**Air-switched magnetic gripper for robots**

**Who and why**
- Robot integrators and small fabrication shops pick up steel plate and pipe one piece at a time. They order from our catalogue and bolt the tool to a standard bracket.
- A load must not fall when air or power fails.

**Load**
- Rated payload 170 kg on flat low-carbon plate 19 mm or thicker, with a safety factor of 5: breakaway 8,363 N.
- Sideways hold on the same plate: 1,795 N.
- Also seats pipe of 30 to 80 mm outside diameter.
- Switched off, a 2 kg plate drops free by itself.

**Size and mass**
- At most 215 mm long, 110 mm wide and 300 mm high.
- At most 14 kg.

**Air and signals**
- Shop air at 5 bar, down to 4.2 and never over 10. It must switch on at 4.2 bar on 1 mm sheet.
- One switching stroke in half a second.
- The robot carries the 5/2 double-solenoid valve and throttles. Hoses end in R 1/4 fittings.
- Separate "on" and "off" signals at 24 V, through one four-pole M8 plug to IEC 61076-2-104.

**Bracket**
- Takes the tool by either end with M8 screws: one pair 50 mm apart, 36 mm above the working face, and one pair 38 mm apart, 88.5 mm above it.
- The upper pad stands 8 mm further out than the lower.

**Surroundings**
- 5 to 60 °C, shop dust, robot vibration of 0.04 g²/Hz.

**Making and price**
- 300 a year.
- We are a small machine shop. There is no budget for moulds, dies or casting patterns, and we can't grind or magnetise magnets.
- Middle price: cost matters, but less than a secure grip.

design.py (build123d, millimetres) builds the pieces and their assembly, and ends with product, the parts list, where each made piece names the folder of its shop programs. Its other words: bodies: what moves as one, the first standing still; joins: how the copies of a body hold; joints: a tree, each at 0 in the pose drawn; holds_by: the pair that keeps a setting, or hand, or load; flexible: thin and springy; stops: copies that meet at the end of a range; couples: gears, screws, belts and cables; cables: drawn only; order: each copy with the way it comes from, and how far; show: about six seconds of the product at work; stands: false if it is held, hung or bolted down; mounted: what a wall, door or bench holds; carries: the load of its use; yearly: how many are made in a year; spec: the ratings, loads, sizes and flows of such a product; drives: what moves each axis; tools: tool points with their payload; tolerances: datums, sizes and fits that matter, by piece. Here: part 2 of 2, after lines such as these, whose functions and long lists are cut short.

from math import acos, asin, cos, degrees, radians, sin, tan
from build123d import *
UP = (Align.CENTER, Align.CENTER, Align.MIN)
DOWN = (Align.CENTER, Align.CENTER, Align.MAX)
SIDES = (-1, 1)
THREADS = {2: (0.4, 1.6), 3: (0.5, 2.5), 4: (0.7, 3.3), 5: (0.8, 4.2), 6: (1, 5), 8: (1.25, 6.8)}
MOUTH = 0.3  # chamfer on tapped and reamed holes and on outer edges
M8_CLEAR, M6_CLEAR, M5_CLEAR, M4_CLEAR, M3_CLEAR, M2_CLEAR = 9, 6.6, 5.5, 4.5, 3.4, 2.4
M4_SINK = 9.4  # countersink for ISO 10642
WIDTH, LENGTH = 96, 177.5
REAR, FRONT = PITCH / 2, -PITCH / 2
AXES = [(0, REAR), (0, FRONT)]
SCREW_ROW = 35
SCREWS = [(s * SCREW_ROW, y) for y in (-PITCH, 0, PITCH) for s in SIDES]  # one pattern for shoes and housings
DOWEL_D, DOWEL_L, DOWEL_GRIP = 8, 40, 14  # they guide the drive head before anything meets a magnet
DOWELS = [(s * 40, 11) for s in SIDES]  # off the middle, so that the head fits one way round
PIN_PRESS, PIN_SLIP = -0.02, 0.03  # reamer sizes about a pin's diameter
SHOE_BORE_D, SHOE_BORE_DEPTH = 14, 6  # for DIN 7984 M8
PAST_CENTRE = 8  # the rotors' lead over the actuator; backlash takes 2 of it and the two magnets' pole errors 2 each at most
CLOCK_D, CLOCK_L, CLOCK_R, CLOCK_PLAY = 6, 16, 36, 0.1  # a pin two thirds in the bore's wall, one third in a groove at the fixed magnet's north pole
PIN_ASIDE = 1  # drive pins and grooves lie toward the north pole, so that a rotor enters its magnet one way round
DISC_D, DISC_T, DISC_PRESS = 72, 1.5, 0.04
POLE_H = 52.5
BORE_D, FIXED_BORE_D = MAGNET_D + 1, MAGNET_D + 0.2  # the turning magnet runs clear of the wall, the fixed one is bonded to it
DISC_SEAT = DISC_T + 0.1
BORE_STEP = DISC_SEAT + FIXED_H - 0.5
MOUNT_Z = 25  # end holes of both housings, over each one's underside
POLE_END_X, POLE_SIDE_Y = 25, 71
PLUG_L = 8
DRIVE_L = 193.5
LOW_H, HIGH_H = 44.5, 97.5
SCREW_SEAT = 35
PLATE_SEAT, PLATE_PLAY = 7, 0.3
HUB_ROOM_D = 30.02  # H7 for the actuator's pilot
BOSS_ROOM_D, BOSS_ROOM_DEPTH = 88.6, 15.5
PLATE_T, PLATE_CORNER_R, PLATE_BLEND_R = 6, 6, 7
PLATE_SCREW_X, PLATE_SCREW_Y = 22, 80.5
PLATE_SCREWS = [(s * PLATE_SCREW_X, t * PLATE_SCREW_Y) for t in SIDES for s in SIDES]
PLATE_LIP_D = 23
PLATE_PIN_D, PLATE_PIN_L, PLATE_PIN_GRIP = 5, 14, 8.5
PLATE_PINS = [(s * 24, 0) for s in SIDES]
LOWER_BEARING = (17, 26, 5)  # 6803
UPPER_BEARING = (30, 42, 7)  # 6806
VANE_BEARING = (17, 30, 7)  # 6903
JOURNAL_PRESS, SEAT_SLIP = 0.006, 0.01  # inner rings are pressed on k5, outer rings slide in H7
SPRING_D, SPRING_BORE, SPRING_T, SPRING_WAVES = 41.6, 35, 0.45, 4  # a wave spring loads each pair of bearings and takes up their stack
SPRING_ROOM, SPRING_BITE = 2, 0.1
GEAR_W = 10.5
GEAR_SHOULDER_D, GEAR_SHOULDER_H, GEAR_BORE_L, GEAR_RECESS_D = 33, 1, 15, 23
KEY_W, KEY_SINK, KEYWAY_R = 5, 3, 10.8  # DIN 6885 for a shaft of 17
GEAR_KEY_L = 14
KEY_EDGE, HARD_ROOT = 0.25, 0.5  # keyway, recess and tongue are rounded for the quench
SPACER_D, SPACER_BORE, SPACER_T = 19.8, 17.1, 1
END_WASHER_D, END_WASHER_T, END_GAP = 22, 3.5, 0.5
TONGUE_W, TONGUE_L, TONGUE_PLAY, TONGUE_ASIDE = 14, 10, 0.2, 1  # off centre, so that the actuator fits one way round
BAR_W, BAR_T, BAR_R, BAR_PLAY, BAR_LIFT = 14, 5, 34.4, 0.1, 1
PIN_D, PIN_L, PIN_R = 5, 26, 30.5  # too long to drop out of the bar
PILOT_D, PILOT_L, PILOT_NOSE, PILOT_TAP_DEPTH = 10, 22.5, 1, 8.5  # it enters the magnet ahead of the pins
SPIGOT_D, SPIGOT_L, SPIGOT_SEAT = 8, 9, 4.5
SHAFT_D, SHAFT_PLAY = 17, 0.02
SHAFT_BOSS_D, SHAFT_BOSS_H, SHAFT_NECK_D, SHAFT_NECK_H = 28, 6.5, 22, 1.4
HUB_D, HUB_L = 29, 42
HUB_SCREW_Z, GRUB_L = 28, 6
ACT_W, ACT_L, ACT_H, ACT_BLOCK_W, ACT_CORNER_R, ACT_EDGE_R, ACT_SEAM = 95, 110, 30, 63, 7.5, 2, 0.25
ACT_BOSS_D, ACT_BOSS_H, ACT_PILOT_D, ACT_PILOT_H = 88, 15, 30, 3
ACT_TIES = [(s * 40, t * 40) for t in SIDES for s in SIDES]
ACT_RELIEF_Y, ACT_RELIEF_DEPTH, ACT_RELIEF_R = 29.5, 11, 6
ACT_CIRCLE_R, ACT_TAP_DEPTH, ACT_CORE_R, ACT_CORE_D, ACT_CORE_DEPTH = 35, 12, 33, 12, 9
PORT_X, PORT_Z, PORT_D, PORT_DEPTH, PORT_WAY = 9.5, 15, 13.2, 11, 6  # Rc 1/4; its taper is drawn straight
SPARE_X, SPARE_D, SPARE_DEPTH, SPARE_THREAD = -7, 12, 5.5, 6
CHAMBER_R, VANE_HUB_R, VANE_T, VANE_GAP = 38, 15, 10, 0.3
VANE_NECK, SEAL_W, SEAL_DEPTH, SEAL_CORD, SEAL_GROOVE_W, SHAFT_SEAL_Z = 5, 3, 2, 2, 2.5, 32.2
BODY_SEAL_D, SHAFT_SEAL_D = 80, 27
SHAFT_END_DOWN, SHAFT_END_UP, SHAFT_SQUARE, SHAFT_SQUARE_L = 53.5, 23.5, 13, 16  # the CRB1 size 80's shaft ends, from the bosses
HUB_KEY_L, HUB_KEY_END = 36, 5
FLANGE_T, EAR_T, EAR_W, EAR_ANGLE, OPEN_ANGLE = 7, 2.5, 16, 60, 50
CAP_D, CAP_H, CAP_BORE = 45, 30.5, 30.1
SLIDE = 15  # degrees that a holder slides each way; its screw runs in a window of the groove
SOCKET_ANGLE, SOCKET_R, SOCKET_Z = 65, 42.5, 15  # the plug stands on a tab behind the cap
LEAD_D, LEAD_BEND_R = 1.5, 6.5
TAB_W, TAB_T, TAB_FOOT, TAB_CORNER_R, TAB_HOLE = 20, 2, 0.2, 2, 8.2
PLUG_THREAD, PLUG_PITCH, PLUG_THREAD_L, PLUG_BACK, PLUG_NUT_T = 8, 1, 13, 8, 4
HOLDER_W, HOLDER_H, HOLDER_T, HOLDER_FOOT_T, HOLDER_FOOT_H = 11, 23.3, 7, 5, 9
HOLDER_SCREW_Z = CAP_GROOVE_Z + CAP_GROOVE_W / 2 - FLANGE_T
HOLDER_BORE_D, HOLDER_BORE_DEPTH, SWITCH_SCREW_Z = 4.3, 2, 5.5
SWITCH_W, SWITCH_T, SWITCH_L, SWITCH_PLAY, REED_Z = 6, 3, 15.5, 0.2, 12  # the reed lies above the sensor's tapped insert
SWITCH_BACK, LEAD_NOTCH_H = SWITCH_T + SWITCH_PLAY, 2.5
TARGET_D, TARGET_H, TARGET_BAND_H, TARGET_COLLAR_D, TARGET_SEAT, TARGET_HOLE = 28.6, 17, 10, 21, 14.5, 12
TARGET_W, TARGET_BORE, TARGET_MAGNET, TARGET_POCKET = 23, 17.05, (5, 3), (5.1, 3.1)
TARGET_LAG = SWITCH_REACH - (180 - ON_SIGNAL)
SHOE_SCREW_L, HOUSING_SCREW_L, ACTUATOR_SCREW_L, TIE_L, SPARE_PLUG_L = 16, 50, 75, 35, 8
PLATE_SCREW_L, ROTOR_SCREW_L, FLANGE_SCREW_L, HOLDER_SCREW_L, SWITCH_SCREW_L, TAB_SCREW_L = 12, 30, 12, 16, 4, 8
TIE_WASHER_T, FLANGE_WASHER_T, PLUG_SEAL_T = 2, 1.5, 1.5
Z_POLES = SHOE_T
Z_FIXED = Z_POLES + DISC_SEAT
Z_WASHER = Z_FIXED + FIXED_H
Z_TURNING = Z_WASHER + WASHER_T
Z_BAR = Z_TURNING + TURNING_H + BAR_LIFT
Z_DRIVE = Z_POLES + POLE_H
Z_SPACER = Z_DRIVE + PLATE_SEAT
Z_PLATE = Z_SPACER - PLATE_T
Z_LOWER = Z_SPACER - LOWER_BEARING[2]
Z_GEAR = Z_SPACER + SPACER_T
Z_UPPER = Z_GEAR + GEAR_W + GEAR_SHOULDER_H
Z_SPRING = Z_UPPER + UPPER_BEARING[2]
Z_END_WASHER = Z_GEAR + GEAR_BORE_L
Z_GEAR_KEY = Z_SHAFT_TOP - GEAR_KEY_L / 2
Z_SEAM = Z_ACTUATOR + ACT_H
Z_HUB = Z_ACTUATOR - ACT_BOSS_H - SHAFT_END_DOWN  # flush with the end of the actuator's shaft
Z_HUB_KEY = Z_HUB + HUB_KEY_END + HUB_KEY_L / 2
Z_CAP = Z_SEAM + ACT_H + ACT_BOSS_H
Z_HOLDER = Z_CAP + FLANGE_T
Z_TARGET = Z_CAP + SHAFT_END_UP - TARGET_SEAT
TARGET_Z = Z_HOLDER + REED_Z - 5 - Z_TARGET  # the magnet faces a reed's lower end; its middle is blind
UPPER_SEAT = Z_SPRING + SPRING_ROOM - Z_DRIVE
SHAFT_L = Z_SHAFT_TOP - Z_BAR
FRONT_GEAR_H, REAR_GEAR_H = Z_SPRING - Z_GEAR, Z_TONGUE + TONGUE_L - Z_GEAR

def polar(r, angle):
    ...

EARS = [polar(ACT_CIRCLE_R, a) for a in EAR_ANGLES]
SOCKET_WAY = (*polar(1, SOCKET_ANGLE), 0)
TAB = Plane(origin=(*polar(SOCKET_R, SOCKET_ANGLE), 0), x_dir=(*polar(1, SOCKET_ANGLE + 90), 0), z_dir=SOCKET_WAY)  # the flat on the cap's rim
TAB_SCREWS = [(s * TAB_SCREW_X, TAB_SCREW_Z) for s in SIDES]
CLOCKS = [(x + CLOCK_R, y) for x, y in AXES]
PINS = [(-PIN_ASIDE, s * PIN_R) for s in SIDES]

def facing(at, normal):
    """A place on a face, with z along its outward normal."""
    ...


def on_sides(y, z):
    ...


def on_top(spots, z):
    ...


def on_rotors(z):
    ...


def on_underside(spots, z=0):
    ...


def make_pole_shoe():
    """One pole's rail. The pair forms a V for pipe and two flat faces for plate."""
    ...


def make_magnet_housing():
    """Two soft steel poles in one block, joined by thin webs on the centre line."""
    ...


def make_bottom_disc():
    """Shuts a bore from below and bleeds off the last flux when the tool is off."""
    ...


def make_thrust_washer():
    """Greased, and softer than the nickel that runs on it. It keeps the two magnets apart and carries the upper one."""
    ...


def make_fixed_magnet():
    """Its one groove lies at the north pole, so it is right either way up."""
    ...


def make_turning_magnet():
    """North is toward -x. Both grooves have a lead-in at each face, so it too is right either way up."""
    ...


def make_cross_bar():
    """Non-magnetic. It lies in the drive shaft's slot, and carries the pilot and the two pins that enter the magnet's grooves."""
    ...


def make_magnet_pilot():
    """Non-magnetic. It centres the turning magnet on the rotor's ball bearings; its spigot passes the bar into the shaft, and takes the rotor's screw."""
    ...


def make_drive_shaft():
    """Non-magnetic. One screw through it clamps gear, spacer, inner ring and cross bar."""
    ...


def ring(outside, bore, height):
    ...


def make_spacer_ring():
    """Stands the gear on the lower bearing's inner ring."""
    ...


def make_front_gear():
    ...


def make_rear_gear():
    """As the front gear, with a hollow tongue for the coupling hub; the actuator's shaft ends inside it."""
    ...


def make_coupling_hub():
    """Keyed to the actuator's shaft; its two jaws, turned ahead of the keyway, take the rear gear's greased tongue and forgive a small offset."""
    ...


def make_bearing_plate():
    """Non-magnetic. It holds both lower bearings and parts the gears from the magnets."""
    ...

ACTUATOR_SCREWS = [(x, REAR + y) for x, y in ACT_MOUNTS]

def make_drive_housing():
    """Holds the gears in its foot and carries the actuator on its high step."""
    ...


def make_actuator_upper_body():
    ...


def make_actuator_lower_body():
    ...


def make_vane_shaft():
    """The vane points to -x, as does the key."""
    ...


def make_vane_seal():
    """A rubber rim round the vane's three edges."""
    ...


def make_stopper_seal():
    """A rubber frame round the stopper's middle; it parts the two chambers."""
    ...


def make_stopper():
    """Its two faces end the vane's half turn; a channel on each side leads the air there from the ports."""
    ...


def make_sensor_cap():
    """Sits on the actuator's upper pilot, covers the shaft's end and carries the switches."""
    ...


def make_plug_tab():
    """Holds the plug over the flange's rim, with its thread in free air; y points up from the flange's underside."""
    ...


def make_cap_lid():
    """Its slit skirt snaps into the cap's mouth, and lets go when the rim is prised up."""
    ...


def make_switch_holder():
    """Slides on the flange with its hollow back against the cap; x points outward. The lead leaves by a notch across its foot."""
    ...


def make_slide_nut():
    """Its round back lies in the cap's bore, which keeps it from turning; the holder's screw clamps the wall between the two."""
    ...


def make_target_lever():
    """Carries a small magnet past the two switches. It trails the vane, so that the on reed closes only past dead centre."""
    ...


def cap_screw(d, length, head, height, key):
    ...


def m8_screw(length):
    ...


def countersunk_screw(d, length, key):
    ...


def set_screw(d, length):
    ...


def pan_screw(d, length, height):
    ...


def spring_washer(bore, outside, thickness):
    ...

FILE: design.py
def pin(d, length):
    with BuildPart() as part:
        Cylinder(d / 2, length, align=UP)
        chamfer(part.edges().filter_by(GeomType.CIRCLE), min(d, length) / 10)
    return part.part


def key(length, square_top=False):
    """DIN 6885 form A, or AB with one end square; upright, its back on x = 0."""
    with BuildPart() as part:
        with BuildSketch(Plane.YZ) as plan:
            SlotOverall(length, KEY_W, rotation=90)
            if square_top:
                Rectangle(KEY_W, length / 2, align=(Align.CENTER, Align.MIN))
        extrude(plan.sketch, KEY_W)
        chamfer(part.faces().sort_by(Axis.X)[-1].edges(), KEY_EDGE)
    return part.part


def make_end_washer():
    """GN 184, countersunk for ISO 10642 M5."""
    with BuildPart() as washer:
        Cylinder(END_WASHER_D / 2, END_WASHER_T, align=UP)
        with Locations((0, 0, END_WASHER_T)):
            CounterSinkHole(M5_CLEAR / 2, 2.24 * 5 / 2, counter_sink_angle=90)
    return washer.part


def make_wave_spring():
    """One turn of flat wire with a gap, for a bearing of 42; free it stands 3 high."""
    steps, swing = 8 * SPRING_WAVES, (SPRING_ROOM + 2 * SPRING_BITE - SPRING_T) / 2
    with BuildPart() as spring:
        for k in range(1, steps):
            angle = 360 * k / steps
            level = SPRING_ROOM / 2 + swing * cos(radians(SPRING_WAVES * angle))
            with BuildSketch(Plane(origin=(0, 0, level), x_dir=(*polar(1, angle), 0), z_dir=(*polar(1, angle - 90), 0))):
                with Locations(((SPRING_D + SPRING_BORE) / 4, 0)):
                    Rectangle((SPRING_D - SPRING_BORE) / 2, SPRING_T)
        loft()
    return spring.part


def hex_nut(d, flats, height):
    with BuildPart() as nut:
        with BuildSketch() as hexagon:
            RegularPolygon(flats / 2, 6, major_radius=False)
        extrude(hexagon.sketch, height)
        Hole(d / 2)
    return nut.part


def inner_ring(bore, outside, width):
    return ring(bore + 0.32 * (outside - bore), bore, width)


def outer_ring(bore, outside, width):
    with BuildPart() as part:
        add(ring(outside, bore + 0.36 * (outside - bore), width))
        chamfer(part.edges().filter_by(GeomType.CIRCLE).sort_by(SortBy.RADIUS)[-2:], MOUTH)
    return part.part


def o_ring(bore, cord):
    with BuildPart() as part:
        Torus((bore + cord) / 2, cord / 2)
    return part.part


def make_reed_switch():
    """A reed moulded into a flat body, with a brass insert below it; the lead leaves an edge at the foot. Its outer face lies on x = 0."""
    with BuildPart() as switch:
        with BuildSketch(Plane.YZ) as plan:
            SlotOverall(2 * SWITCH_L, SWITCH_W, rotation=90)
            split(bisect_by=Plane.XZ, keep=Keep.BOTTOM)
        extrude(plan.sketch, -SWITCH_T)
        with Locations(facing((0, 0, SWITCH_SCREW_Z - SWITCH_PLAY), (1, 0, 0))):
            Hole(2 / 2)
    return switch.part


def make_signal_plug():
    """IEC 61076-2-104 M8 panel plug, four poles, put in from behind; its collar bears on z = 0."""
    flats, collar, well, well_depth = 10, 3, 5.6, 7
    with BuildPart() as plug:
        Cylinder(PLUG_THREAD / 2 - 0.5, PLUG_BACK, align=DOWN)
        with BuildSketch() as hexagon:
            RegularPolygon(flats / 2, 6, major_radius=False)
        extrude(hexagon.sketch, -collar)
        Cylinder(PLUG_THREAD / 2, PLUG_THREAD_L, align=UP)
        with Locations((0, 0, PLUG_THREAD_L)):
            Hole(well / 2, well_depth)
        with Locations([(*polar(1.8, 90 + s * a), PLUG_THREAD_L - well_depth) for s in SIDES for a in (37, 107)]):
            Cylinder(0.5, well_depth - 1, align=UP)
    return plug.part


HOLDERS = {-1: "off holder", 1: "on holder"}


def switch_lead(side):
    """From the switch on that side round the back of the cap and into the plug, in a loop that lets the holder slide."""
    def at(body, r, angle, z, outward, onward, up):
        x, y = polar(r, angle)
        u, v = (a + b for a, b in zip(polar(outward, angle), polar(side * onward, angle + 90)))
        return [body, [x, REAR + y, Z_CAP + z], [u, v, up]]

    holder, start, r, low = HOLDERS[side], 90 - side * 90, CAP_D / 2 + LEAD_D, FLANGE_T + LEAD_NOTCH_H / 2
    bend, edge = (side * degrees(length / r) for length in (LEAD_BEND_R, SWITCH_W / 2))
    down = SOCKET_ANGLE - edge / 4
    flat = [at("frame", r, down - 3.5 * bend, low, 0, 1, 0)] if side < 0 else []
    return [at(holder, r, start + edge, low, 0, 1, 0), at(holder, r, start + 2 * edge, low, 0, 1, 0), *flat,
            at("frame", r, down - 2 * bend, SOCKET_Z + LEAD_BEND_R, 0, 0, 1), at("frame", r, down - bend, SOCKET_Z + 2 * LEAD_BEND_R, 0, 1, 0),
            at("frame", r, down, SOCKET_Z + LEAD_BEND_R, 0, 0, -1), at("frame", r + LEAD_BEND_R, down, SOCKET_Z, 1, 0, 0),
            at("frame", SOCKET_R - PLUG_BACK, down, SOCKET_Z, 1, 0, 0)]


if __name__ == "__main__":
    pole_shoe, bottom_disc, thrust_washer = make_pole_shoe(), make_bottom_disc(), make_thrust_washer()
    fixed_magnet, turning_magnet = make_fixed_magnet(), make_turning_magnet()
    cross_bar, magnet_pilot, drive_shaft, spacer_ring = make_cross_bar(), make_magnet_pilot(), make_drive_shaft(), make_spacer_ring()
    end_washer, wave_spring, gear_key = make_end_washer(), make_wave_spring(), key(GEAR_KEY_L, square_top=True)
    switch_holder, slide_nut, reed_switch = make_switch_holder(), make_slide_nut(), make_reed_switch()
    dowel, plate_pin, clocking_pin, drive_pin = pin(DOWEL_D, DOWEL_L), pin(PLATE_PIN_D, PLATE_PIN_L), pin(CLOCK_D, CLOCK_L), pin(PIN_D, PIN_L)
    lower_inner, lower_outer = inner_ring(*LOWER_BEARING), outer_ring(*LOWER_BEARING)
    upper_inner, upper_outer = inner_ring(*UPPER_BEARING), outer_ring(*UPPER_BEARING)
    vane_inner, vane_outer = inner_ring(*VANE_BEARING), outer_ring(*VANE_BEARING)
    shoe_screw, housing_screw, actuator_screw = cap_screw(8, SHOE_SCREW_L, 13, 5, 5), m8_screw(HOUSING_SCREW_L), m8_screw(ACTUATOR_SCREW_L)
    tie_screw, tie_washer = m8_screw(TIE_L), spring_washer(8.2, 14.4, TIE_WASHER_T)
    port_plug, plug_seal, shaft_seal = cap_screw(SPARE_THREAD, SPARE_PLUG_L, 9, 4, 4), ring(SPARE_D - 0.2, SPARE_THREAD, PLUG_SEAL_T), o_ring(SHAFT_SEAL_D, SEAL_CORD)
    plate_screw, rotor_screw = countersunk_screw(4, PLATE_SCREW_L, 2.5), countersunk_screw(5, ROTOR_SCREW_L, 3)
    thread_plug, grub_screw = set_screw(8, PLUG_L), set_screw(4, GRUB_L)
    flange_screw, flange_washer = pan_screw(6, FLANGE_SCREW_L, 4.6), spring_washer(6.1, 11.8, FLANGE_WASHER_T)
    holder_screw, switch_screw, tab_screw = cap_screw(2, HOLDER_SCREW_L, 3.8, 2, 1.5), pan_screw(2, SWITCH_SCREW_L, 1.6), cap_screw(3, TAB_SCREW_L, 5.5, 3, 2.5)

    seam = Location((0, REAR, Z_SEAM))
    halves = [seam, seam * Rot(0, 180, 0)]
    spares = [half * facing((SPARE_X, SPARE_DEPTH - ACT_L / 2, PORT_Z), (0, -1, 0)) for half in halves]
    ties = [seam * Pos(x, y, ACT_H - ACT_RELIEF_DEPTH) for x, y in ACT_TIES]
    ears = [Location((x, REAR + y, Z_CAP + EAR_T)) for x, y in EARS]
    holders = [Location((s * CAP_D / 2, REAR, Z_HOLDER), (0, 0, 90 - s * 90)) for s in SIDES]
    hub, target = Location((0, REAR, Z_HUB), (0, 0, 180)), Location((0, REAR, Z_TARGET), (0, 0, 180))
    tab = Pos(0, REAR, Z_CAP) * TAB.location
    forward, key_back = Rot(0, 0, -90), Pos(SHAFT_D / 2 - KEY_SINK, 0, 0)
    sunk = (M4_SINK - 2.24 * 4) / 2

    assembly = Compound(children=[
        Location((0, 0, Z_POLES)) * make_magnet_housing(),  # Magnet housing-1
        *[Rot(0, 0, a) * pole_shoe for a in (0, 180)],  # Pole shoe
        *[place * shoe_screw for place in on_underside(SCREWS, SHOE_BORE_DEPTH)],  # Shoe screw, thread lock
        *[Pos(0, 0, Z_POLES) * place * thread_plug for place in on_sides(POLE_SIDE_Y, MOUNT_Z)],  # Thread plug, thread lock
        *[place * clocking_pin for place in on_top(CLOCKS, Z_FIXED)],  # Clocking pin
        *[place * bottom_disc for place in on_top(AXES, Z_FIXED - DISC_T)],  # Bottom disc
        *[place * dowel for place in on_top(DOWELS, Z_DRIVE - DOWEL_GRIP)],  # Dowel
        *[place * fixed_magnet for place in on_top(AXES, Z_FIXED)],  # Fixed magnet
        *[place * thrust_washer for place in on_top(AXES, Z_WASHER)],  # Thrust washer
        *[place * turning_magnet for place in on_rotors(Z_TURNING)],  # Turning magnet
        *[place * cross_bar for place in on_rotors(Z_BAR)],  # Cross bar
        *[place * Pos(x, y, -PIN_L) * drive_pin for place in on_rotors(Z_BAR + BAR_T) for x, y in PINS],  # Drive pin
        *[place * magnet_pilot for place in on_rotors(Z_BAR)],  # Magnet pilot
        *[place * drive_shaft for place in on_rotors(Z_BAR)],  # Drive shaft
        Location((0, 0, Z_PLATE)) * make_bearing_plate(),  # Bearing plate-1
        *[place * lower_inner for place in on_top(AXES, Z_LOWER)],  # Lower bearing inner ring
        *[place * lower_outer for place in on_top(AXES, Z_LOWER)],  # Lower bearing outer ring
        *[place * spacer_ring for place in on_top(AXES, Z_SPACER)],  # Spacer ring
        *[place * forward * key_back * gear_key for place in on_rotors(Z_GEAR_KEY)],  # Gear key
        on_rotors(Z_GEAR)[0] * forward * make_rear_gear(),  # Rear gear-1
        on_rotors(Z_GEAR)[1] * forward * make_front_gear(),  # Front gear-1
        *[place * end_washer for place in on_top(AXES, Z_END_WASHER)],  # End washer
        *[place * rotor_screw for place in on_top(AXES, Z_END_WASHER + END_WASHER_T)],  # Rotor screw, thread lock
        *[place * upper_inner for place in on_top(AXES, Z_UPPER)],  # Upper bearing inner ring
        *[place * upper_outer for place in on_top(AXES, Z_UPPER)],  # Upper bearing outer ring
        *[place * wave_spring for place in on_top(AXES, Z_SPRING)],  # Wave spring
        *[place * plate_screw for place in on_underside(PLATE_SCREWS, Z_PLATE + sunk)],  # Plate screw, thread lock
        *[place * plate_pin for place in on_top(PLATE_PINS, Z_SPACER + PLATE_PIN_GRIP - PLATE_PIN_L)],  # Plate pin
        Location((0, 0, Z_DRIVE)) * make_drive_housing(),  # Drive housing-1
        *[place * housing_screw for place in on_top(SCREWS, Z_DRIVE + SCREW_SEAT)],  # Housing screw
        hub * make_coupling_hub(),  # Coupling hub-1
        hub * Pos(0, 0, Z_HUB_KEY - Z_HUB) * key_back * key(HUB_KEY_L),  # Hub key-1
        hub * facing((0, (SHAFT_D - SHAFT_PLAY) / 2 + GRUB_L, HUB_SCREW_Z), (0, 1, 0)) * grub_screw,  # Set screw, thread lock-1
        halves[1] * make_actuator_lower_body(),  # Actuator lower body-1
        halves[0] * make_actuator_upper_body(),  # Actuator upper body-1
        seam * make_vane_shaft(),  # Vane shaft-1
        seam * make_vane_seal(),  # Vane seal-1
        seam * make_stopper(),  # Stopper-1
        seam * make_stopper_seal(),  # Stopper seal-1
        seam * Pos(0, 0, -0.4 * SEAL_CORD) * o_ring(BODY_SEAL_D, SEAL_CORD),  # Body seal-1
        *[half * Pos(0, 0, SHAFT_SEAL_Z) * shaft_seal for half in halves],  # Shaft seal
        *[half * Pos(0, 0, ACT_H + VANE_NECK) * vane_inner for half in halves],  # Vane bearing inner ring
        *[half * Pos(0, 0, ACT_H + VANE_NECK) * vane_outer for half in halves],  # Vane bearing outer ring
        *[place * tie_washer for place in ties],  # Tie washer
        *[place * Pos(0, 0, TIE_WASHER_T) * tie_screw for place in ties],  # Tie screw
        *[place * plug_seal for place in spares],  # Plug seal
        *[place * Pos(0, 0, PLUG_SEAL_T) * port_plug for place in spares],  # Port plug
        *[place * actuator_screw for place in on_top(ACTUATOR_SCREWS, Z_SEAM + ACT_H)],  # Actuator screw
        target * make_target_lever(),  # Target lever-1
        target * Rot(0, 0, TARGET_LAG) * facing((TARGET_D / 2 - TARGET_POCKET[1], 0, TARGET_Z), (1, 0, 0)) * pin(*TARGET_MAGNET),  # Target magnet-1
        target * facing((-SHAFT_SQUARE / 2 - GRUB_L, 0, TARGET_Z), (-1, 0, 0)) * grub_screw,  # Set screw, thread lock-2
        Location((0, REAR, Z_CAP)) * make_sensor_cap(),  # Sensor cap-1
        *[place * flange_washer for place in ears],  # Flange washer
        *[place * Pos(0, 0, FLANGE_WASHER_T) * flange_screw for place in ears],  # Flange screw
        Location((0, REAR, Z_CAP + CAP_H)) * make_cap_lid(),  # Cap lid-1
        *[place * switch_holder for place in holders],  # Switch holder
        *[place * facing((HOLDER_T - HOLDER_BORE_DEPTH, 0, HOLDER_SCREW_Z), (1, 0, 0)) * holder_screw for place in holders],  # Holder screw, thread lock
        *[place * Pos(-CAP_D / 2, 0, HOLDER_SCREW_Z) * slide_nut for place in holders],  # Slide nut
        *[place * Pos(SWITCH_BACK, 0, SWITCH_PLAY) * reed_switch for place in holders],  # Reed switch
        *[place * facing((HOLDER_FOOT_T, 0, SWITCH_SCREW_Z), (1, 0, 0)) * switch_screw for place in holders],  # Switch screw, thread lock
        tab * make_plug_tab(),  # Plug tab-1
        *[tab * Pos(x, y, TAB_T) * tab_screw for x, y in TAB_SCREWS],  # Tab screw, thread lock
        tab * Pos(0, SOCKET_Z) * make_signal_plug(),  # Signal plug-1
        tab * Pos(0, SOCKET_Z, TAB_T) * hex_nut(PLUG_THREAD, 13, PLUG_NUT_T),  # Plug nut-1
    ])


def copies(name, count):
    return [f"{name}-{k + 1}" for k in range(count)]


def thread(d, pitch, start, end, male=False):
    return {"male": male, "d": d, "pitch": pitch, "from": list(start), "to": list(end)}


def male_thread(size, length):
    return thread(size, THREADS[size][0], (0, 0, 0), (0, 0, -length), True)


def made(folder, material, finish):
    return {"folder": folder, "material": material, "finish": finish}


def actuator_part(material, finish, grams, threads=()):
    return {"bought": "pneumatic rotary vane actuator, size 80, 180 deg, double shaft, 18 N m at 5 bar, 10 bar max (CRB1BW80-180S)",
            "material": material, "finish": finish, "grams": grams, "threads": list(threads)}


def rotor(k):
    names = ["Drive shaft", "Turning magnet", "Cross bar", "Magnet pilot", "Lower bearing inner ring", "Spacer ring", "Gear key", "End washer",
             "Rotor screw, thread lock", "Upper bearing inner ring"]
    return [*(f"{name}-{k}" for name in names), GEARS[k], f"Drive pin-{2 * k - 1}", f"Drive pin-{2 * k}"]


def unit_joins(k):
    return [*([name, f"Cross bar-{k}", "press"] for name in (f"Drive pin-{2 * k - 1}", f"Drive pin-{2 * k}", f"Magnet pilot-{k}")),
            [f"Lower bearing inner ring-{k}", f"Drive shaft-{k}", "press"], [f"Upper bearing inner ring-{k}", GEARS[k], "press"],
            [f"Plate pin-{k}", "Drive housing-1", "press"], [f"Dowel-{k}", "Magnet housing-1", "press"], [f"Bottom disc-{k}", "Magnet housing-1", "press"],
            [f"Clocking pin-{k}", "Magnet housing-1", "glue"], [f"Fixed magnet-{k}", "Magnet housing-1", "glue"]]


def holder(k):
    return [f"{name}-{k}" for name in ("Switch holder", "Holder screw, thread lock", "Slide nut", "Reed switch", "Switch screw, thread lock")]


def put(names, way=None, travel=20):
    return {"put": names, "from": way, "travel": travel} if way else {"put": names}


def rotor_groups(k):
    return [{"group": f"carrier {k}", "steps": [
                put([f"Cross bar-{k}"]), put([f"Magnet pilot-{k}"], BELOW, 12), put([f"Drive pin-{2 * k - 1}", f"Drive pin-{2 * k}"], BELOW, 12)]},
            {"group": f"gear {k}", "steps": [put([GEARS[k]]), put(bearing("Upper", k), ABOVE, 25)]}]


def located(spots, z, d, size="H7", position=0.025):
    return [{"at": [x, y, z], "d": d, "size": size, "position": position} for x, y in spots]


def placed(*at, within=0.05):
    return [{"at": list(at), "place": within}]


def gear_tolerances(flanks=()):
    return {"general": "ISO 2768-mK", "datums": [[0, SPACER_D / 2, 0], [0, SHAFT_D / 2, GEAR_W / 2]],
            "features": located(CENTRE, GEAR_W / 2, SHAFT_D) + located(CENTRE, FRONT_GEAR_H - 4, UPPER_BEARING[0] + JOURNAL_PRESS, "js5", 0.02)
            + placed(0, GEAR_SHOULDER_D / 2 - 0.7, Z_UPPER - Z_GEAR) + placed(0, GEAR_RECESS_D / 2 - 1, GEAR_BORE_L, within=0.1) + list(flanks)}


def bearing(name, k):
    return [f"{name} bearing inner ring-{k}", f"{name} bearing outer ring-{k}"]


ABOVE, BELOW, LEFT, RIGHT, AHEAD = [0, 0, 1], [0, 0, -1], [-1, 0, 0], [1, 0, 0], [0, -1, 0]
GEARS, CENTRE = {1: "Rear gear-1", 2: "Front gear-1"}, [(0, 0)]
VANE = ["Vane shaft-1", "Vane seal-1", *copies("Shaft seal", 2), *copies("Vane bearing inner ring", 2)]
CASE = ["Actuator lower body-1", "Actuator upper body-1", "Stopper-1", "Stopper seal-1", "Body seal-1", *copies("Vane bearing outer ring", 2),
        *copies("Port plug", 2), *copies("Plug seal", 2)]
BOSS_TOP = ACT_H + ACT_BOSS_H
BOSS_THREADS = [thread(6, 1, (*polar(ACT_CIRCLE_R, a), BOSS_TOP), (*polar(ACT_CIRCLE_R, a), BOSS_TOP - ACT_TAP_DEPTH)) for a in range(30, 360, 60)]
PORT_THREADS = [thread(PORT_D, 1.337, (PORT_X, -ACT_L / 2, PORT_Z), (PORT_X, PORT_DEPTH - ACT_L / 2, PORT_Z)),
                thread(SPARE_THREAD, 1, (SPARE_X, SPARE_DEPTH - ACT_L / 2, PORT_Z), (SPARE_X, SPARE_DEPTH + 10 - ACT_L / 2, PORT_Z))]
TIE_THREADS = [thread(8, 1.25, (x, y, 0), (x, y, ACT_H - ACT_RELIEF_DEPTH)) for x, y in ACT_TIES]
TIE_SEMS = "socket cap screw ISO 4762 M8x35 with captive spring washer"
FLANGE_SEMS = "pan head screw ISO 7045 M6x12 with captive spring washer"
UPPER_BEARING_NAME = "deep groove ball bearing 6806-2RS, 30 x 42 x 7"
ACTUATOR_GREY, BRIGHT, BLACK = "#949287 paint", "stainless steel", "black anodised"
LEAST_BAR, RATED_BAR, PEAK_BAR, TORQUE_A_BAR = 4.2, 5, 10, 3.6  # N m a bar of the size 80 vane
BREAKAWAY_N, SHEAR_N, SAFETY = 8363, 1795, 5  # on thick low-carbon plate
PAYLOAD_N = round(BREAKAWAY_N / SAFETY, -1)
PAYLOAD_KG = round(PAYLOAD_N / 9.81)
SWITCHING_NM = 7  # each magnet with its friction, on sheet of 1 mm; the actuator gives both together

product = {
    "name": "Air-switched magnetic gripper, two 70 mm magnets",
    "yearly": 300,
    "pieces": {
        "Magnet housing": made("magnet_housing", "mild steel S235", "#1d1d1b paint"),
        "Pole shoe": made("pole_shoe", "mild steel S235", "zinc steel"),
        "Bottom disc": made("bottom_disc", "mild steel S235", "zinc steel"),
        "Thrust washer": made("thrust_washer", "acetal (POM)", "white plastic"),
        "Cross bar": made("cross_bar", "stainless steel 303", BRIGHT),
        "Magnet pilot": made("magnet_pilot", "stainless steel 303", BRIGHT),
        "Drive shaft": made("drive_shaft", "stainless steel 303", BRIGHT),
        "Spacer ring": made("spacer_ring", "stainless steel 303", BRIGHT),
        "Rear gear": made("rear_gear", "case-hardening steel 16MnCr5", "steel"),
        "Front gear": made("front_gear", "case-hardening steel 16MnCr5", "steel"),
        "Coupling hub": made("coupling_hub", "alloy steel 42CrMo4", "blackened steel"),
        "Bearing plate": made("bearing_plate", "aluminium 6061-T6", "aluminium"),
        "Drive housing": made("drive_housing", "aluminium 6061-T6", "#eec531 paint"),
        "Sensor cap": made("sensor_cap", "aluminium 6061-T6", BLACK),
        "Switch holder": made("switch_holder", "aluminium 6061-T6", BLACK),
        "Slide nut": made("slide_nut", "brass C360", "brass"),
        "Plug tab": made("plug_tab", "aluminium 5052-H32", BLACK),
        "Target lever": made("target_lever", "aluminium 6061-T6", BLACK),
        "Cap lid": made("cap_lid", "acetal (POM)", "black plastic"),
        # sintered, ground and magnetised to order by a magnet maker: diameter and height +-0.05, hole H8 and true to the rim within 0.1
        "Fixed magnet": {"bought": "NdFeB N52 ring magnet 70 x 10 x 20 with one rim groove, diametric within 2 deg of it, Br 1.44 T, nickel plated",
                         "material": "NdFeB", "finish": "nickel", "grams": 564},
        "Turning magnet": {"bought": "NdFeB N52 ring magnet 70 x 10 x 23 with two rim grooves, diametric within 2 deg of square to them, Br 1.44 T, nickel plated",
                           "material": "NdFeB", "finish": "nickel", "grams": 636},
        "Actuator upper body": actuator_part("aluminium A380", ACTUATOR_GREY, 570, BOSS_THREADS + PORT_THREADS),
        "Actuator lower body": actuator_part("aluminium A380", ACTUATOR_GREY, 570, BOSS_THREADS + PORT_THREADS + TIE_THREADS),
        "Vane shaft": actuator_part("steel C45", "steel", 630),
        "Vane seal": actuator_part("rubber NBR", "black rubber", 1),
        "Stopper": actuator_part("acetal (POM)", "white plastic", 115),
        "Stopper seal": actuator_part("rubber NBR", "black rubber", 1),
        "Body seal": actuator_part("rubber NBR", "black rubber", 1),
        "Shaft seal": actuator_part("rubber NBR", "black rubber", 0.4),
        "Vane bearing inner ring": actuator_part("bearing steel 100Cr6", "steel", 6),
        "Vane bearing outer ring": actuator_part("bearing steel 100Cr6", "steel", 12),
        "Tie screw": {"bought": TIE_SEMS, "material": "bolt steel 23MnB4", "finish": "zinc steel", "grams": 20, "threads": [male_thread(8, TIE_L)]},
        "Tie washer": {"bought": TIE_SEMS, "material": "spring steel", "finish": "zinc steel", "grams": 1.6},
        "Port plug": actuator_part("bolt steel 23MnB4", "zinc steel", 3.5, [male_thread(SPARE_THREAD, SPARE_PLUG_L)]),
        "Plug seal": actuator_part("rubber NBR", "black rubber", 0.2),
        "Lower bearing inner ring": {"bought": "BEARING 6803"},
        "Lower bearing outer ring": {"bought": "BEARING 6803"},
        "Upper bearing inner ring": {"bought": UPPER_BEARING_NAME, "material": "bearing steel 100Cr6", "finish": "steel", "grams": 10},
        "Upper bearing outer ring": {"bought": UPPER_BEARING_NAME, "material": "bearing steel 100Cr6", "finish": "steel", "grams": 16},
        "Wave spring": {"bought": "bearing preload wave spring for a bore of 42, free height 3, 100 N at 2", "material": "spring steel", "finish": "blackened steel",
                        "grams": 1.4, "flexible": True},
        "Gear key": {"bought": "parallel key DIN 6885 AB 5x5x14", "material": "steel C45", "finish": "steel", "grams": 2.6},
        "Hub key": {"bought": "parallel key DIN 6885 A 5x5x36", "material": "steel C45", "finish": "steel", "grams": 6.8},
        "End washer": {"bought": "countersunk shaft end washer GN 184, 22 x 3.5 for M5", "material": "free-cutting steel 11SMnPb30", "finish": "blackened steel", "grams": 9},
        "Drive pin": {"bought": "ISO2338 5x26", "finish": BRIGHT},  # austenitic, so not magnetic
        "Dowel": {"bought": "ISO2338 8x40", "finish": BRIGHT},
        "Plate pin": {"bought": "ISO2338 5x14", "finish": BRIGHT},
        "Clocking pin": {"bought": "ISO2338 6x16", "finish": "steel"},
        "Shoe screw, thread lock": {"bought": "low-head socket cap screw DIN 7984 M8x16", "material": "bolt steel 23MnB4", "finish": "zinc steel", "grams": 10,
                                    "threads": [male_thread(8, SHOE_SCREW_L)]},
        "Thread plug, thread lock": {"bought": "ISO4026 M8x8", "finish": BRIGHT},
        "Rotor screw, thread lock": {"bought": "ISO10642 M5x30", "finish": BRIGHT},
        "Plate screw, thread lock": {"bought": "ISO10642 M4x12", "finish": BRIGHT},
        "Housing screw": {"bought": "ISO4762 M8x50", "finish": BRIGHT},
        "Actuator screw": {"bought": "ISO4762 M8x75", "finish": BRIGHT},
        "Set screw, thread lock": {"bought": "ISO4026 M4x6", "finish": BRIGHT},
        "Target magnet": {"bought": "MAGNET 5x3"},
        "Flange screw": {"bought": FLANGE_SEMS, "material": "bolt steel 23MnB4", "finish": "blackened steel", "grams": 6, "threads": [male_thread(6, FLANGE_SCREW_L)]},
        "Flange washer": {"bought": FLANGE_SEMS, "material": "spring steel", "finish": "blackened steel", "grams": 0.8},
        "Holder screw, thread lock": {"bought": "ISO4762 M2x16", "finish": BRIGHT},
        "Switch screw, thread lock": {"bought": "ISO7045 M2x4", "finish": BRIGHT},
        "Tab screw, thread lock": {"bought": "ISO4762 M3x8", "finish": BRIGHT},
        # both sensors come with their leads moulded into the plug, and are fitted and changed as one set
        "Reed switch": {"bought": "flat reed position sensor 6 x 3 x 15.5 with M2 brass insert, normally open, pull-in 1.2 to 1.8 mT, 24 V 50 mA, two-wire lead",
                        "material": "PBT-GF30", "finish": "black plastic", "grams": 0.6,
                        "threads": [thread(2, 0.4, (0, 0, SWITCH_SCREW_Z - SWITCH_PLAY), (-SWITCH_T, 0, SWITCH_SCREW_Z - SWITCH_PLAY))]},
        "Signal plug": {"bought": "M8 panel plug connector, 4 poles, keyed, 30 V 3 A, moulded on two sensor leads", "material": "brass C360", "finish": "nickel", "grams": 6,
                        "threads": [thread(PLUG_THREAD, PLUG_PITCH, (0, 0, 0), (0, 0, PLUG_THREAD_L), True)]},
        "Plug nut": {"bought": "ISO4035 M8x1", "finish": BRIGHT},
    },
    "bodies": {
        "frame": ["Magnet housing-1"],
        "actuator shaft": [*VANE, "Hub key-1", "Coupling hub-1", "Set screw, thread lock-1", "Target lever-1", "Target magnet-1", "Set screw, thread lock-2"],
        "rear rotor": rotor(1),
        "front rotor": rotor(2),
        **{name: holder(k) for k, name in enumerate(HOLDERS.values(), 1)},
    },
    # glue: epoxy
    "joins": [*unit_joins(1), *unit_joins(2), ["Target magnet-1", "Target lever-1", "glue"], ["Cap lid-1", "Sensor cap-1", "snap"]],
    "joints": [
        {"name": "switch", "type": "hinge", "on": "frame", "moves": "actuator shaft", "at": [0, REAR, Z_SEAM], "axis": BELOW, "range": [0, 180]},
        {"name": "rear magnet", "type": "hinge", "on": "frame", "moves": "rear rotor", "at": [0, REAR, Z_GEAR], "axis": BELOW},
        {"name": "front magnet", "type": "hinge", "on": "frame", "moves": "front rotor", "at": [0, FRONT, Z_GEAR], "axis": BELOW},
        *({"name": f"{name} setting", "type": "hinge", "on": "frame", "moves": name, "at": [0, REAR, Z_HOLDER], "axis": BELOW, "range": [-SLIDE, SLIDE],
           "holds_by": [f"Slide nut-{k}", "Sensor cap-1"]} for k, name in enumerate(HOLDERS.values(), 1)),
    ],

    "stops": [*({"joint": "switch", "at": angle, "between": ["Vane shaft-1", "Stopper-1"]} for angle in (0, 180)),
              *({"joint": f"{name} setting", "at": s * SLIDE, "between": [f"Holder screw, thread lock-{k}", "Sensor cap-1"]}
                for k, name in enumerate(HOLDERS.values(), 1) for s in SIDES)],
    "couples": [{"follows": "rear magnet", "drive": "switch", "ratio": 1, "between": [GEARS[1], "Coupling hub-1"]},
                {"follows": "front magnet", "drive": "rear magnet", "ratio": -1, "between": [GEARS[2], GEARS[1]]}],
    # Throttles on the robot's valve set the speed; the stopper doesn't bear an unthrottled stroke.
    "drives": [{"joint": "switch", "by": ["Actuator lower body-1", "Vane shaft-1"], "rated": RATED_BAR * TORQUE_A_BAR, "peak": PEAK_BAR * TORQUE_A_BAR, "speed": 360}],
    "tools": [{"on": "Pole shoe-1", "at": [SCREW_ROW - 10, 0, 0], "payload_kg": PAYLOAD_KG}],
    # Supply and signals. Air: 4.2 to 10 bar, rated 5, from a 5/2 double-solenoid valve on the robot to the two Rc 1/4 ports; 4.2 bar switches
    # on sheet of 1 mm, the hardest work. The lower port switches on, the upper off, and the valve keeps its state at an emergency stop.
    # 24 V, 2 x 10 mA: from the controller's inputs to the M8 plug. Off switch (reed, at -x): pins 1 and 2, by the first twin lead.
    # On switch (reed, at +x): pins 3 and 4, by the second; its holder is set to close 4 degrees short of the stop, and dead centre lies 8 short.
    "cables": [{"d": LEAD_D, "finish": "black rubber", "through": switch_lead(side)} for side in SIDES],
    "order": [
        put(["Magnet housing-1"]),
        put(copies("Clocking pin", 2), BELOW, 22),
        put(copies("Bottom disc", 2), BELOW, 8),
        put(copies("Pole shoe", 2), BELOW, 15),  # they back the discs' rims before the magnets come
        put(copies("Shoe screw, thread lock", 6), BELOW, 25),
        put(copies("Thread plug, thread lock", 4)[:2], LEFT, 12),
        put(copies("Thread plug, thread lock", 4)[2:], RIGHT, 12),
        put(copies("Dowel", 2), ABOVE, 20),
        # Each magnet is held by an expanding mandrel in its hole and a finger in its groove, and run down to its seat on a screw press.
        put(copies("Fixed magnet", 2), ABOVE, 60),
        put(copies("Thrust washer", 2), ABOVE, 40),
        put(copies("Turning magnet", 2), ABOVE, 40),
        *rotor_groups(1),
        *rotor_groups(2),
        {"group": "gear set", "steps": [
            put(["Bearing plate-1"]),
            *(put(bearing("Lower", k), ABOVE, 10) for k in GEARS),
            put(copies("Drive shaft", 2), BELOW, 30),
            put(copies("Spacer ring", 2), ABOVE, 25),
            *(put([f"Gear key-{k}"], [*polar(1, s * PAST_CENTRE - 90), 0], 8) for k, s in zip(GEARS, SIDES)),
            *(put([f"@gear {k}"], ABOVE, 25) for k in GEARS),  # timed by a straight edge along both slots
            *(put([f"@carrier {k}"], BELOW, 15) for k in GEARS),
            put(copies("End washer", 2), ABOVE, 20),
            put(copies("Rotor screw, thread lock", 2), ABOVE, 45)]},
        {"group": "drive head", "steps": [
            put(["Drive housing-1"]),
            put(copies("Plate pin", 2), BELOW, 20),
            put(copies("Wave spring", 2), BELOW, 35),
            put(["@gear set"], BELOW, 45),
            put(copies("Plate screw, thread lock", 4), BELOW, 25)]},
        # Dowels enter first, then pilots, then pins; a key on the tongue, through the top, holds both bars along the row, where the magnets rest.
        put(["@drive head"], ABOVE, 35),
        put(copies("Housing screw", 6), ABOVE, 120),
        {"group": "actuator", "steps": [
            put(CASE + VANE),
            *(put([f"Tie screw-{k}", f"Tie washer-{k}"], ABOVE, 50) for k in range(1, 5)),
            put(["Hub key-1"], LEFT, 10),
            put(["Coupling hub-1"], BELOW, 45),
            put(["Set screw, thread lock-1"], AHEAD, 10)]},
        put(["@actuator"], ABOVE, 75),
        put(copies("Actuator screw", 4), ABOVE, 80),
        {"group": "target", "steps": [put(["Target lever-1"]), put(["Target magnet-1"], [*polar(-1, TARGET_LAG), 0], 8)]},
        put(["@target"], ABOVE, 20),
        put(["Set screw, thread lock-2"], RIGHT, 12),
        *({"group": f"switch {k}", "steps": [put([f"Switch holder-{k}"]), put([f"Reed switch-{k}"], BELOW, 18), put([f"Switch screw, thread lock-{k}"], way, 8)]}
          for k, way in ((1, LEFT), (2, RIGHT))),
        {"group": "plug", "steps": [put(["Signal plug-1"]), put(["Plug tab-1"], list(SOCKET_WAY), 16), put(["Plug nut-1"], list(SOCKET_WAY), 16)]},
        {"group": "sensor cap", "steps": [
            put(["Sensor cap-1"]),
            put(["@switch 1"], LEFT, 25),
            put(["@switch 2"], RIGHT, 25),
            put(copies("Slide nut", 2), ABOVE, 12),
            put(["Holder screw, thread lock-1"], LEFT, 22),
            put(["Holder screw, thread lock-2"], RIGHT, 22),
            put(["@plug"], list(SOCKET_WAY), 15),
            put(copies("Tab screw, thread lock", 2), list(SOCKET_WAY), 12)]},
        put(["@sensor cap"], ABOVE, 30),
        *(put([f"Flange screw-{k}", f"Flange washer-{k}"], ABOVE, 20) for k in (1, 2)),
        put(["Cap lid-1"], ABOVE, 12),
    ],
    "show": [{"move": {"switch": 180}, "seconds": 1.5}, {"move": {"switch": 180}, "seconds": 1.5}, {"move": {"switch": 0}, "seconds": 1.5}, {"move": {"switch": 0}, "seconds": 1}],
    "stands": False,
    "mounted": ["Drive housing-1"],
    "carries": [{"on": copies("Pole shoe", 2), "newtons": PAYLOAD_N}],
    "spec": {"size": [DRIVE_L, WIDTH, 268.8], "grams": 11900, "volts": 24, "celsius": [5, 60], "g2_per_hz": 0.04,
             "mates": [["Drive housing-1", "M8"], ["Magnet housing-1", "M8"]],
             "work": [{"drive": "switch", "by": "fluid", "out": out, "travel": 180, "newtons": count * SWITCHING_NM * 1000, "rated": LEAST_BAR * TORQUE_A_BAR * 1000}
                      for out, count in (("rear magnet", 2), ("front magnet", 1))],  # the rear gear also carries the front magnet's torque
             "flows": [{"of": "air", "bar": PEAK_BAR, "in": [s * PORT_X, REAR - ACT_L / 2 + 2, Z_SEAM + s * PORT_Z],
                        "out": [s * (CHAMBER_R - 4), REAR - VANE_T, Z_SEAM], "bore": 4} for s in SIDES],
             "loads": [{"on": "Pole shoe-1", "newtons": SHEAR_N, "way": RIGHT},
                       *({"on": shoe, "newtons": BREAKAWAY_N / 2, "way": BELOW} for shoe in copies("Pole shoe", 2)),
                       {"joint": "switch", "newton_metres": RATED_BAR * TORQUE_A_BAR}]},
    "tolerances": {
        "Magnet housing": {"general": "ISO 2768-mK", "datums": [[SCREW_ROW + 10, REAR, POLE_H], *([x + DOWEL_D / 2, y, POLE_H - 4] for x, y in DOWELS)],
                           "features": located(DOWELS, POLE_H - 4, DOWEL_D + PIN_PRESS) + located(AXES, POLE_H - 10, BORE_D, "H8", 0.05)
                           + located(AXES, BORE_STEP / 2, FIXED_BORE_D, "H8", 0.05) + located(AXES, DISC_SEAT / 2, DISC_D, "JS6", 0.1)
                           + located(CLOCKS, CLOCK_L / 2, CLOCK_D + PIN_SLIP, "H7", 0.1)
                           + [face for x, y in AXES for face in placed(x - (DISC_D + FIXED_BORE_D) / 4, y, DISC_SEAT)]},
        "Bottom disc": {"general": "ISO 2768-mK", "features": [{"at": [0, 0, DISC_T / 2], "d": DISC_D + DISC_PRESS, "size": "js6"}]},
        "Drive housing": {"general": "ISO 2768-mK", "datums": [[SCREW_ROW + 10, 0, 0], *([x + PLATE_PIN_D / 2, y, PLATE_SEAT + 4] for x, y in PLATE_PINS)],
                          "features": located(PLATE_PINS, PLATE_SEAT + 4, PLATE_PIN_D + PIN_PRESS) + located(DOWELS[:1], 10, DOWEL_D + PIN_SLIP)
                          + located(AXES, UPPER_SEAT - 5, UPPER_BEARING[1] + SEAT_SLIP, "JS7") + located(AXES[:1], HIGH_H - BOSS_ROOM_DEPTH - 2, HUB_ROOM_D, "H7", 0.05)
                          + placed(PLATE_SCREW_X - 4, PLATE_SCREW_Y + 2, PLATE_SEAT) + [face for x, y in AXES for face in placed(x + SPRING_BORE / 2, y, UPPER_SEAT)]
                          + [face for x, y in DOWELS[1:] for s in SIDES for face in placed(x, y + s * (DOWEL_D + PIN_SLIP) / 2, 10, within=0.015)]},
        "Bearing plate": {"general": "ISO 2768-mK", "datums": [[0, 0, PLATE_T], [PLATE_PINS[0][0] + PLATE_PIN_D / 2, 0, PLATE_T / 2],
                                                               [PLATE_PINS[1][0], (PLATE_PIN_D + PIN_SLIP) / 2, PLATE_T / 2]],
                          "features": located(PLATE_PINS[:1], PLATE_T / 2, PLATE_PIN_D + PIN_SLIP) + located(AXES, PLATE_T / 2, LOWER_BEARING[1] + SEAT_SLIP, "JS7")
                          + [face for x, y in AXES for face in placed(x + PLATE_LIP_D / 2 + 0.7, y, PLATE_T - LOWER_BEARING[2])]
                          + placed(PLATE_PINS[1][0], -(PLATE_PIN_D + PIN_SLIP) / 2, PLATE_T / 2, within=0.015)},
        "Drive shaft": {"general": "ISO 2768-mK", "datums": [[SPACER_D / 2 - 0.7, 0, Z_LOWER - Z_BAR], [LOWER_BEARING[0] / 2, 0, Z_SPACER - Z_BAR - 2]],
                        "features": located(CENTRE, Z_SPACER - Z_BAR - 2, LOWER_BEARING[0] + JOURNAL_PRESS, "js5", 0.02)
                        + located(CENTRE, SHAFT_L - 5, SHAFT_D - SHAFT_PLAY, "js6", 0.02) + located(CENTRE, BAR_T + 2, SPIGOT_D + PIN_SLIP, "H7", 0.04)
                        + placed(0, SHAFT_NECK_D / 2, BAR_T) + [face for s in SIDES for face in placed(s * BAR_W / 2 - PIN_ASIDE, 0, BAR_T / 2, within=0.015)]
                        + [face for s in SIDES for face in placed(s * KEY_W / 2, KEY_SINK / 2 - SHAFT_D / 2, SHAFT_L - 5, within=0.015)]},
        "Cross bar": {"general": "ISO 2768-mK", "datums": [[0, PIN_R / 2, BAR_T], [SPIGOT_D / 2, 0, BAR_T / 2]],
                      "features": located(CENTRE, BAR_T / 2, SPIGOT_D + PIN_PRESS) + located(PINS, BAR_T / 2, PIN_D + PIN_PRESS, "H7", 0.05) + placed(0, PIN_R / 2, 0)
                      + [face for s in SIDES for face in placed(s * (BAR_W - BAR_PLAY) / 2 - PIN_ASIDE, 0, BAR_T / 2, within=0.015)]},
        "Magnet pilot": {"general": "ISO 2768-mK", "datums": [[PILOT_D / 2 - 0.5, 0, 0], [SPIGOT_D / 2, 0, BAR_T]],
                         "features": located(CENTRE, BAR_T, SPIGOT_D + JOURNAL_PRESS, "js6", 0.02) + located(CENTRE, -PILOT_L / 2, PILOT_D, "js7", 0.02)},
        "Front gear": gear_tolerances(),
        "Rear gear": gear_tolerances(face for s in SIDES for face in placed(HUB_D / 2 - 3.5, TONGUE_ASIDE + s * (TONGUE_W - TONGUE_PLAY) / 2, REAR_GEAR_H - 4, within=0.04)),
        "Coupling hub": {"general": "ISO 2768-mK", "datums": [[0, HUB_D / 2 - 3, HUB_L], [-SHAFT_D / 2, 0, HUB_L / 2]],
                         "features": located(CENTRE, HUB_L / 2, SHAFT_D)
                         + [face for s in SIDES for face in placed(*(Vector(s * TONGUE_W / 2 - TONGUE_ASIDE, HUB_D / 2 - 4, TONGUE_L / 2).rotate(Axis.Z, -PAST_CENTRE)), within=0.03)]},
    },
}
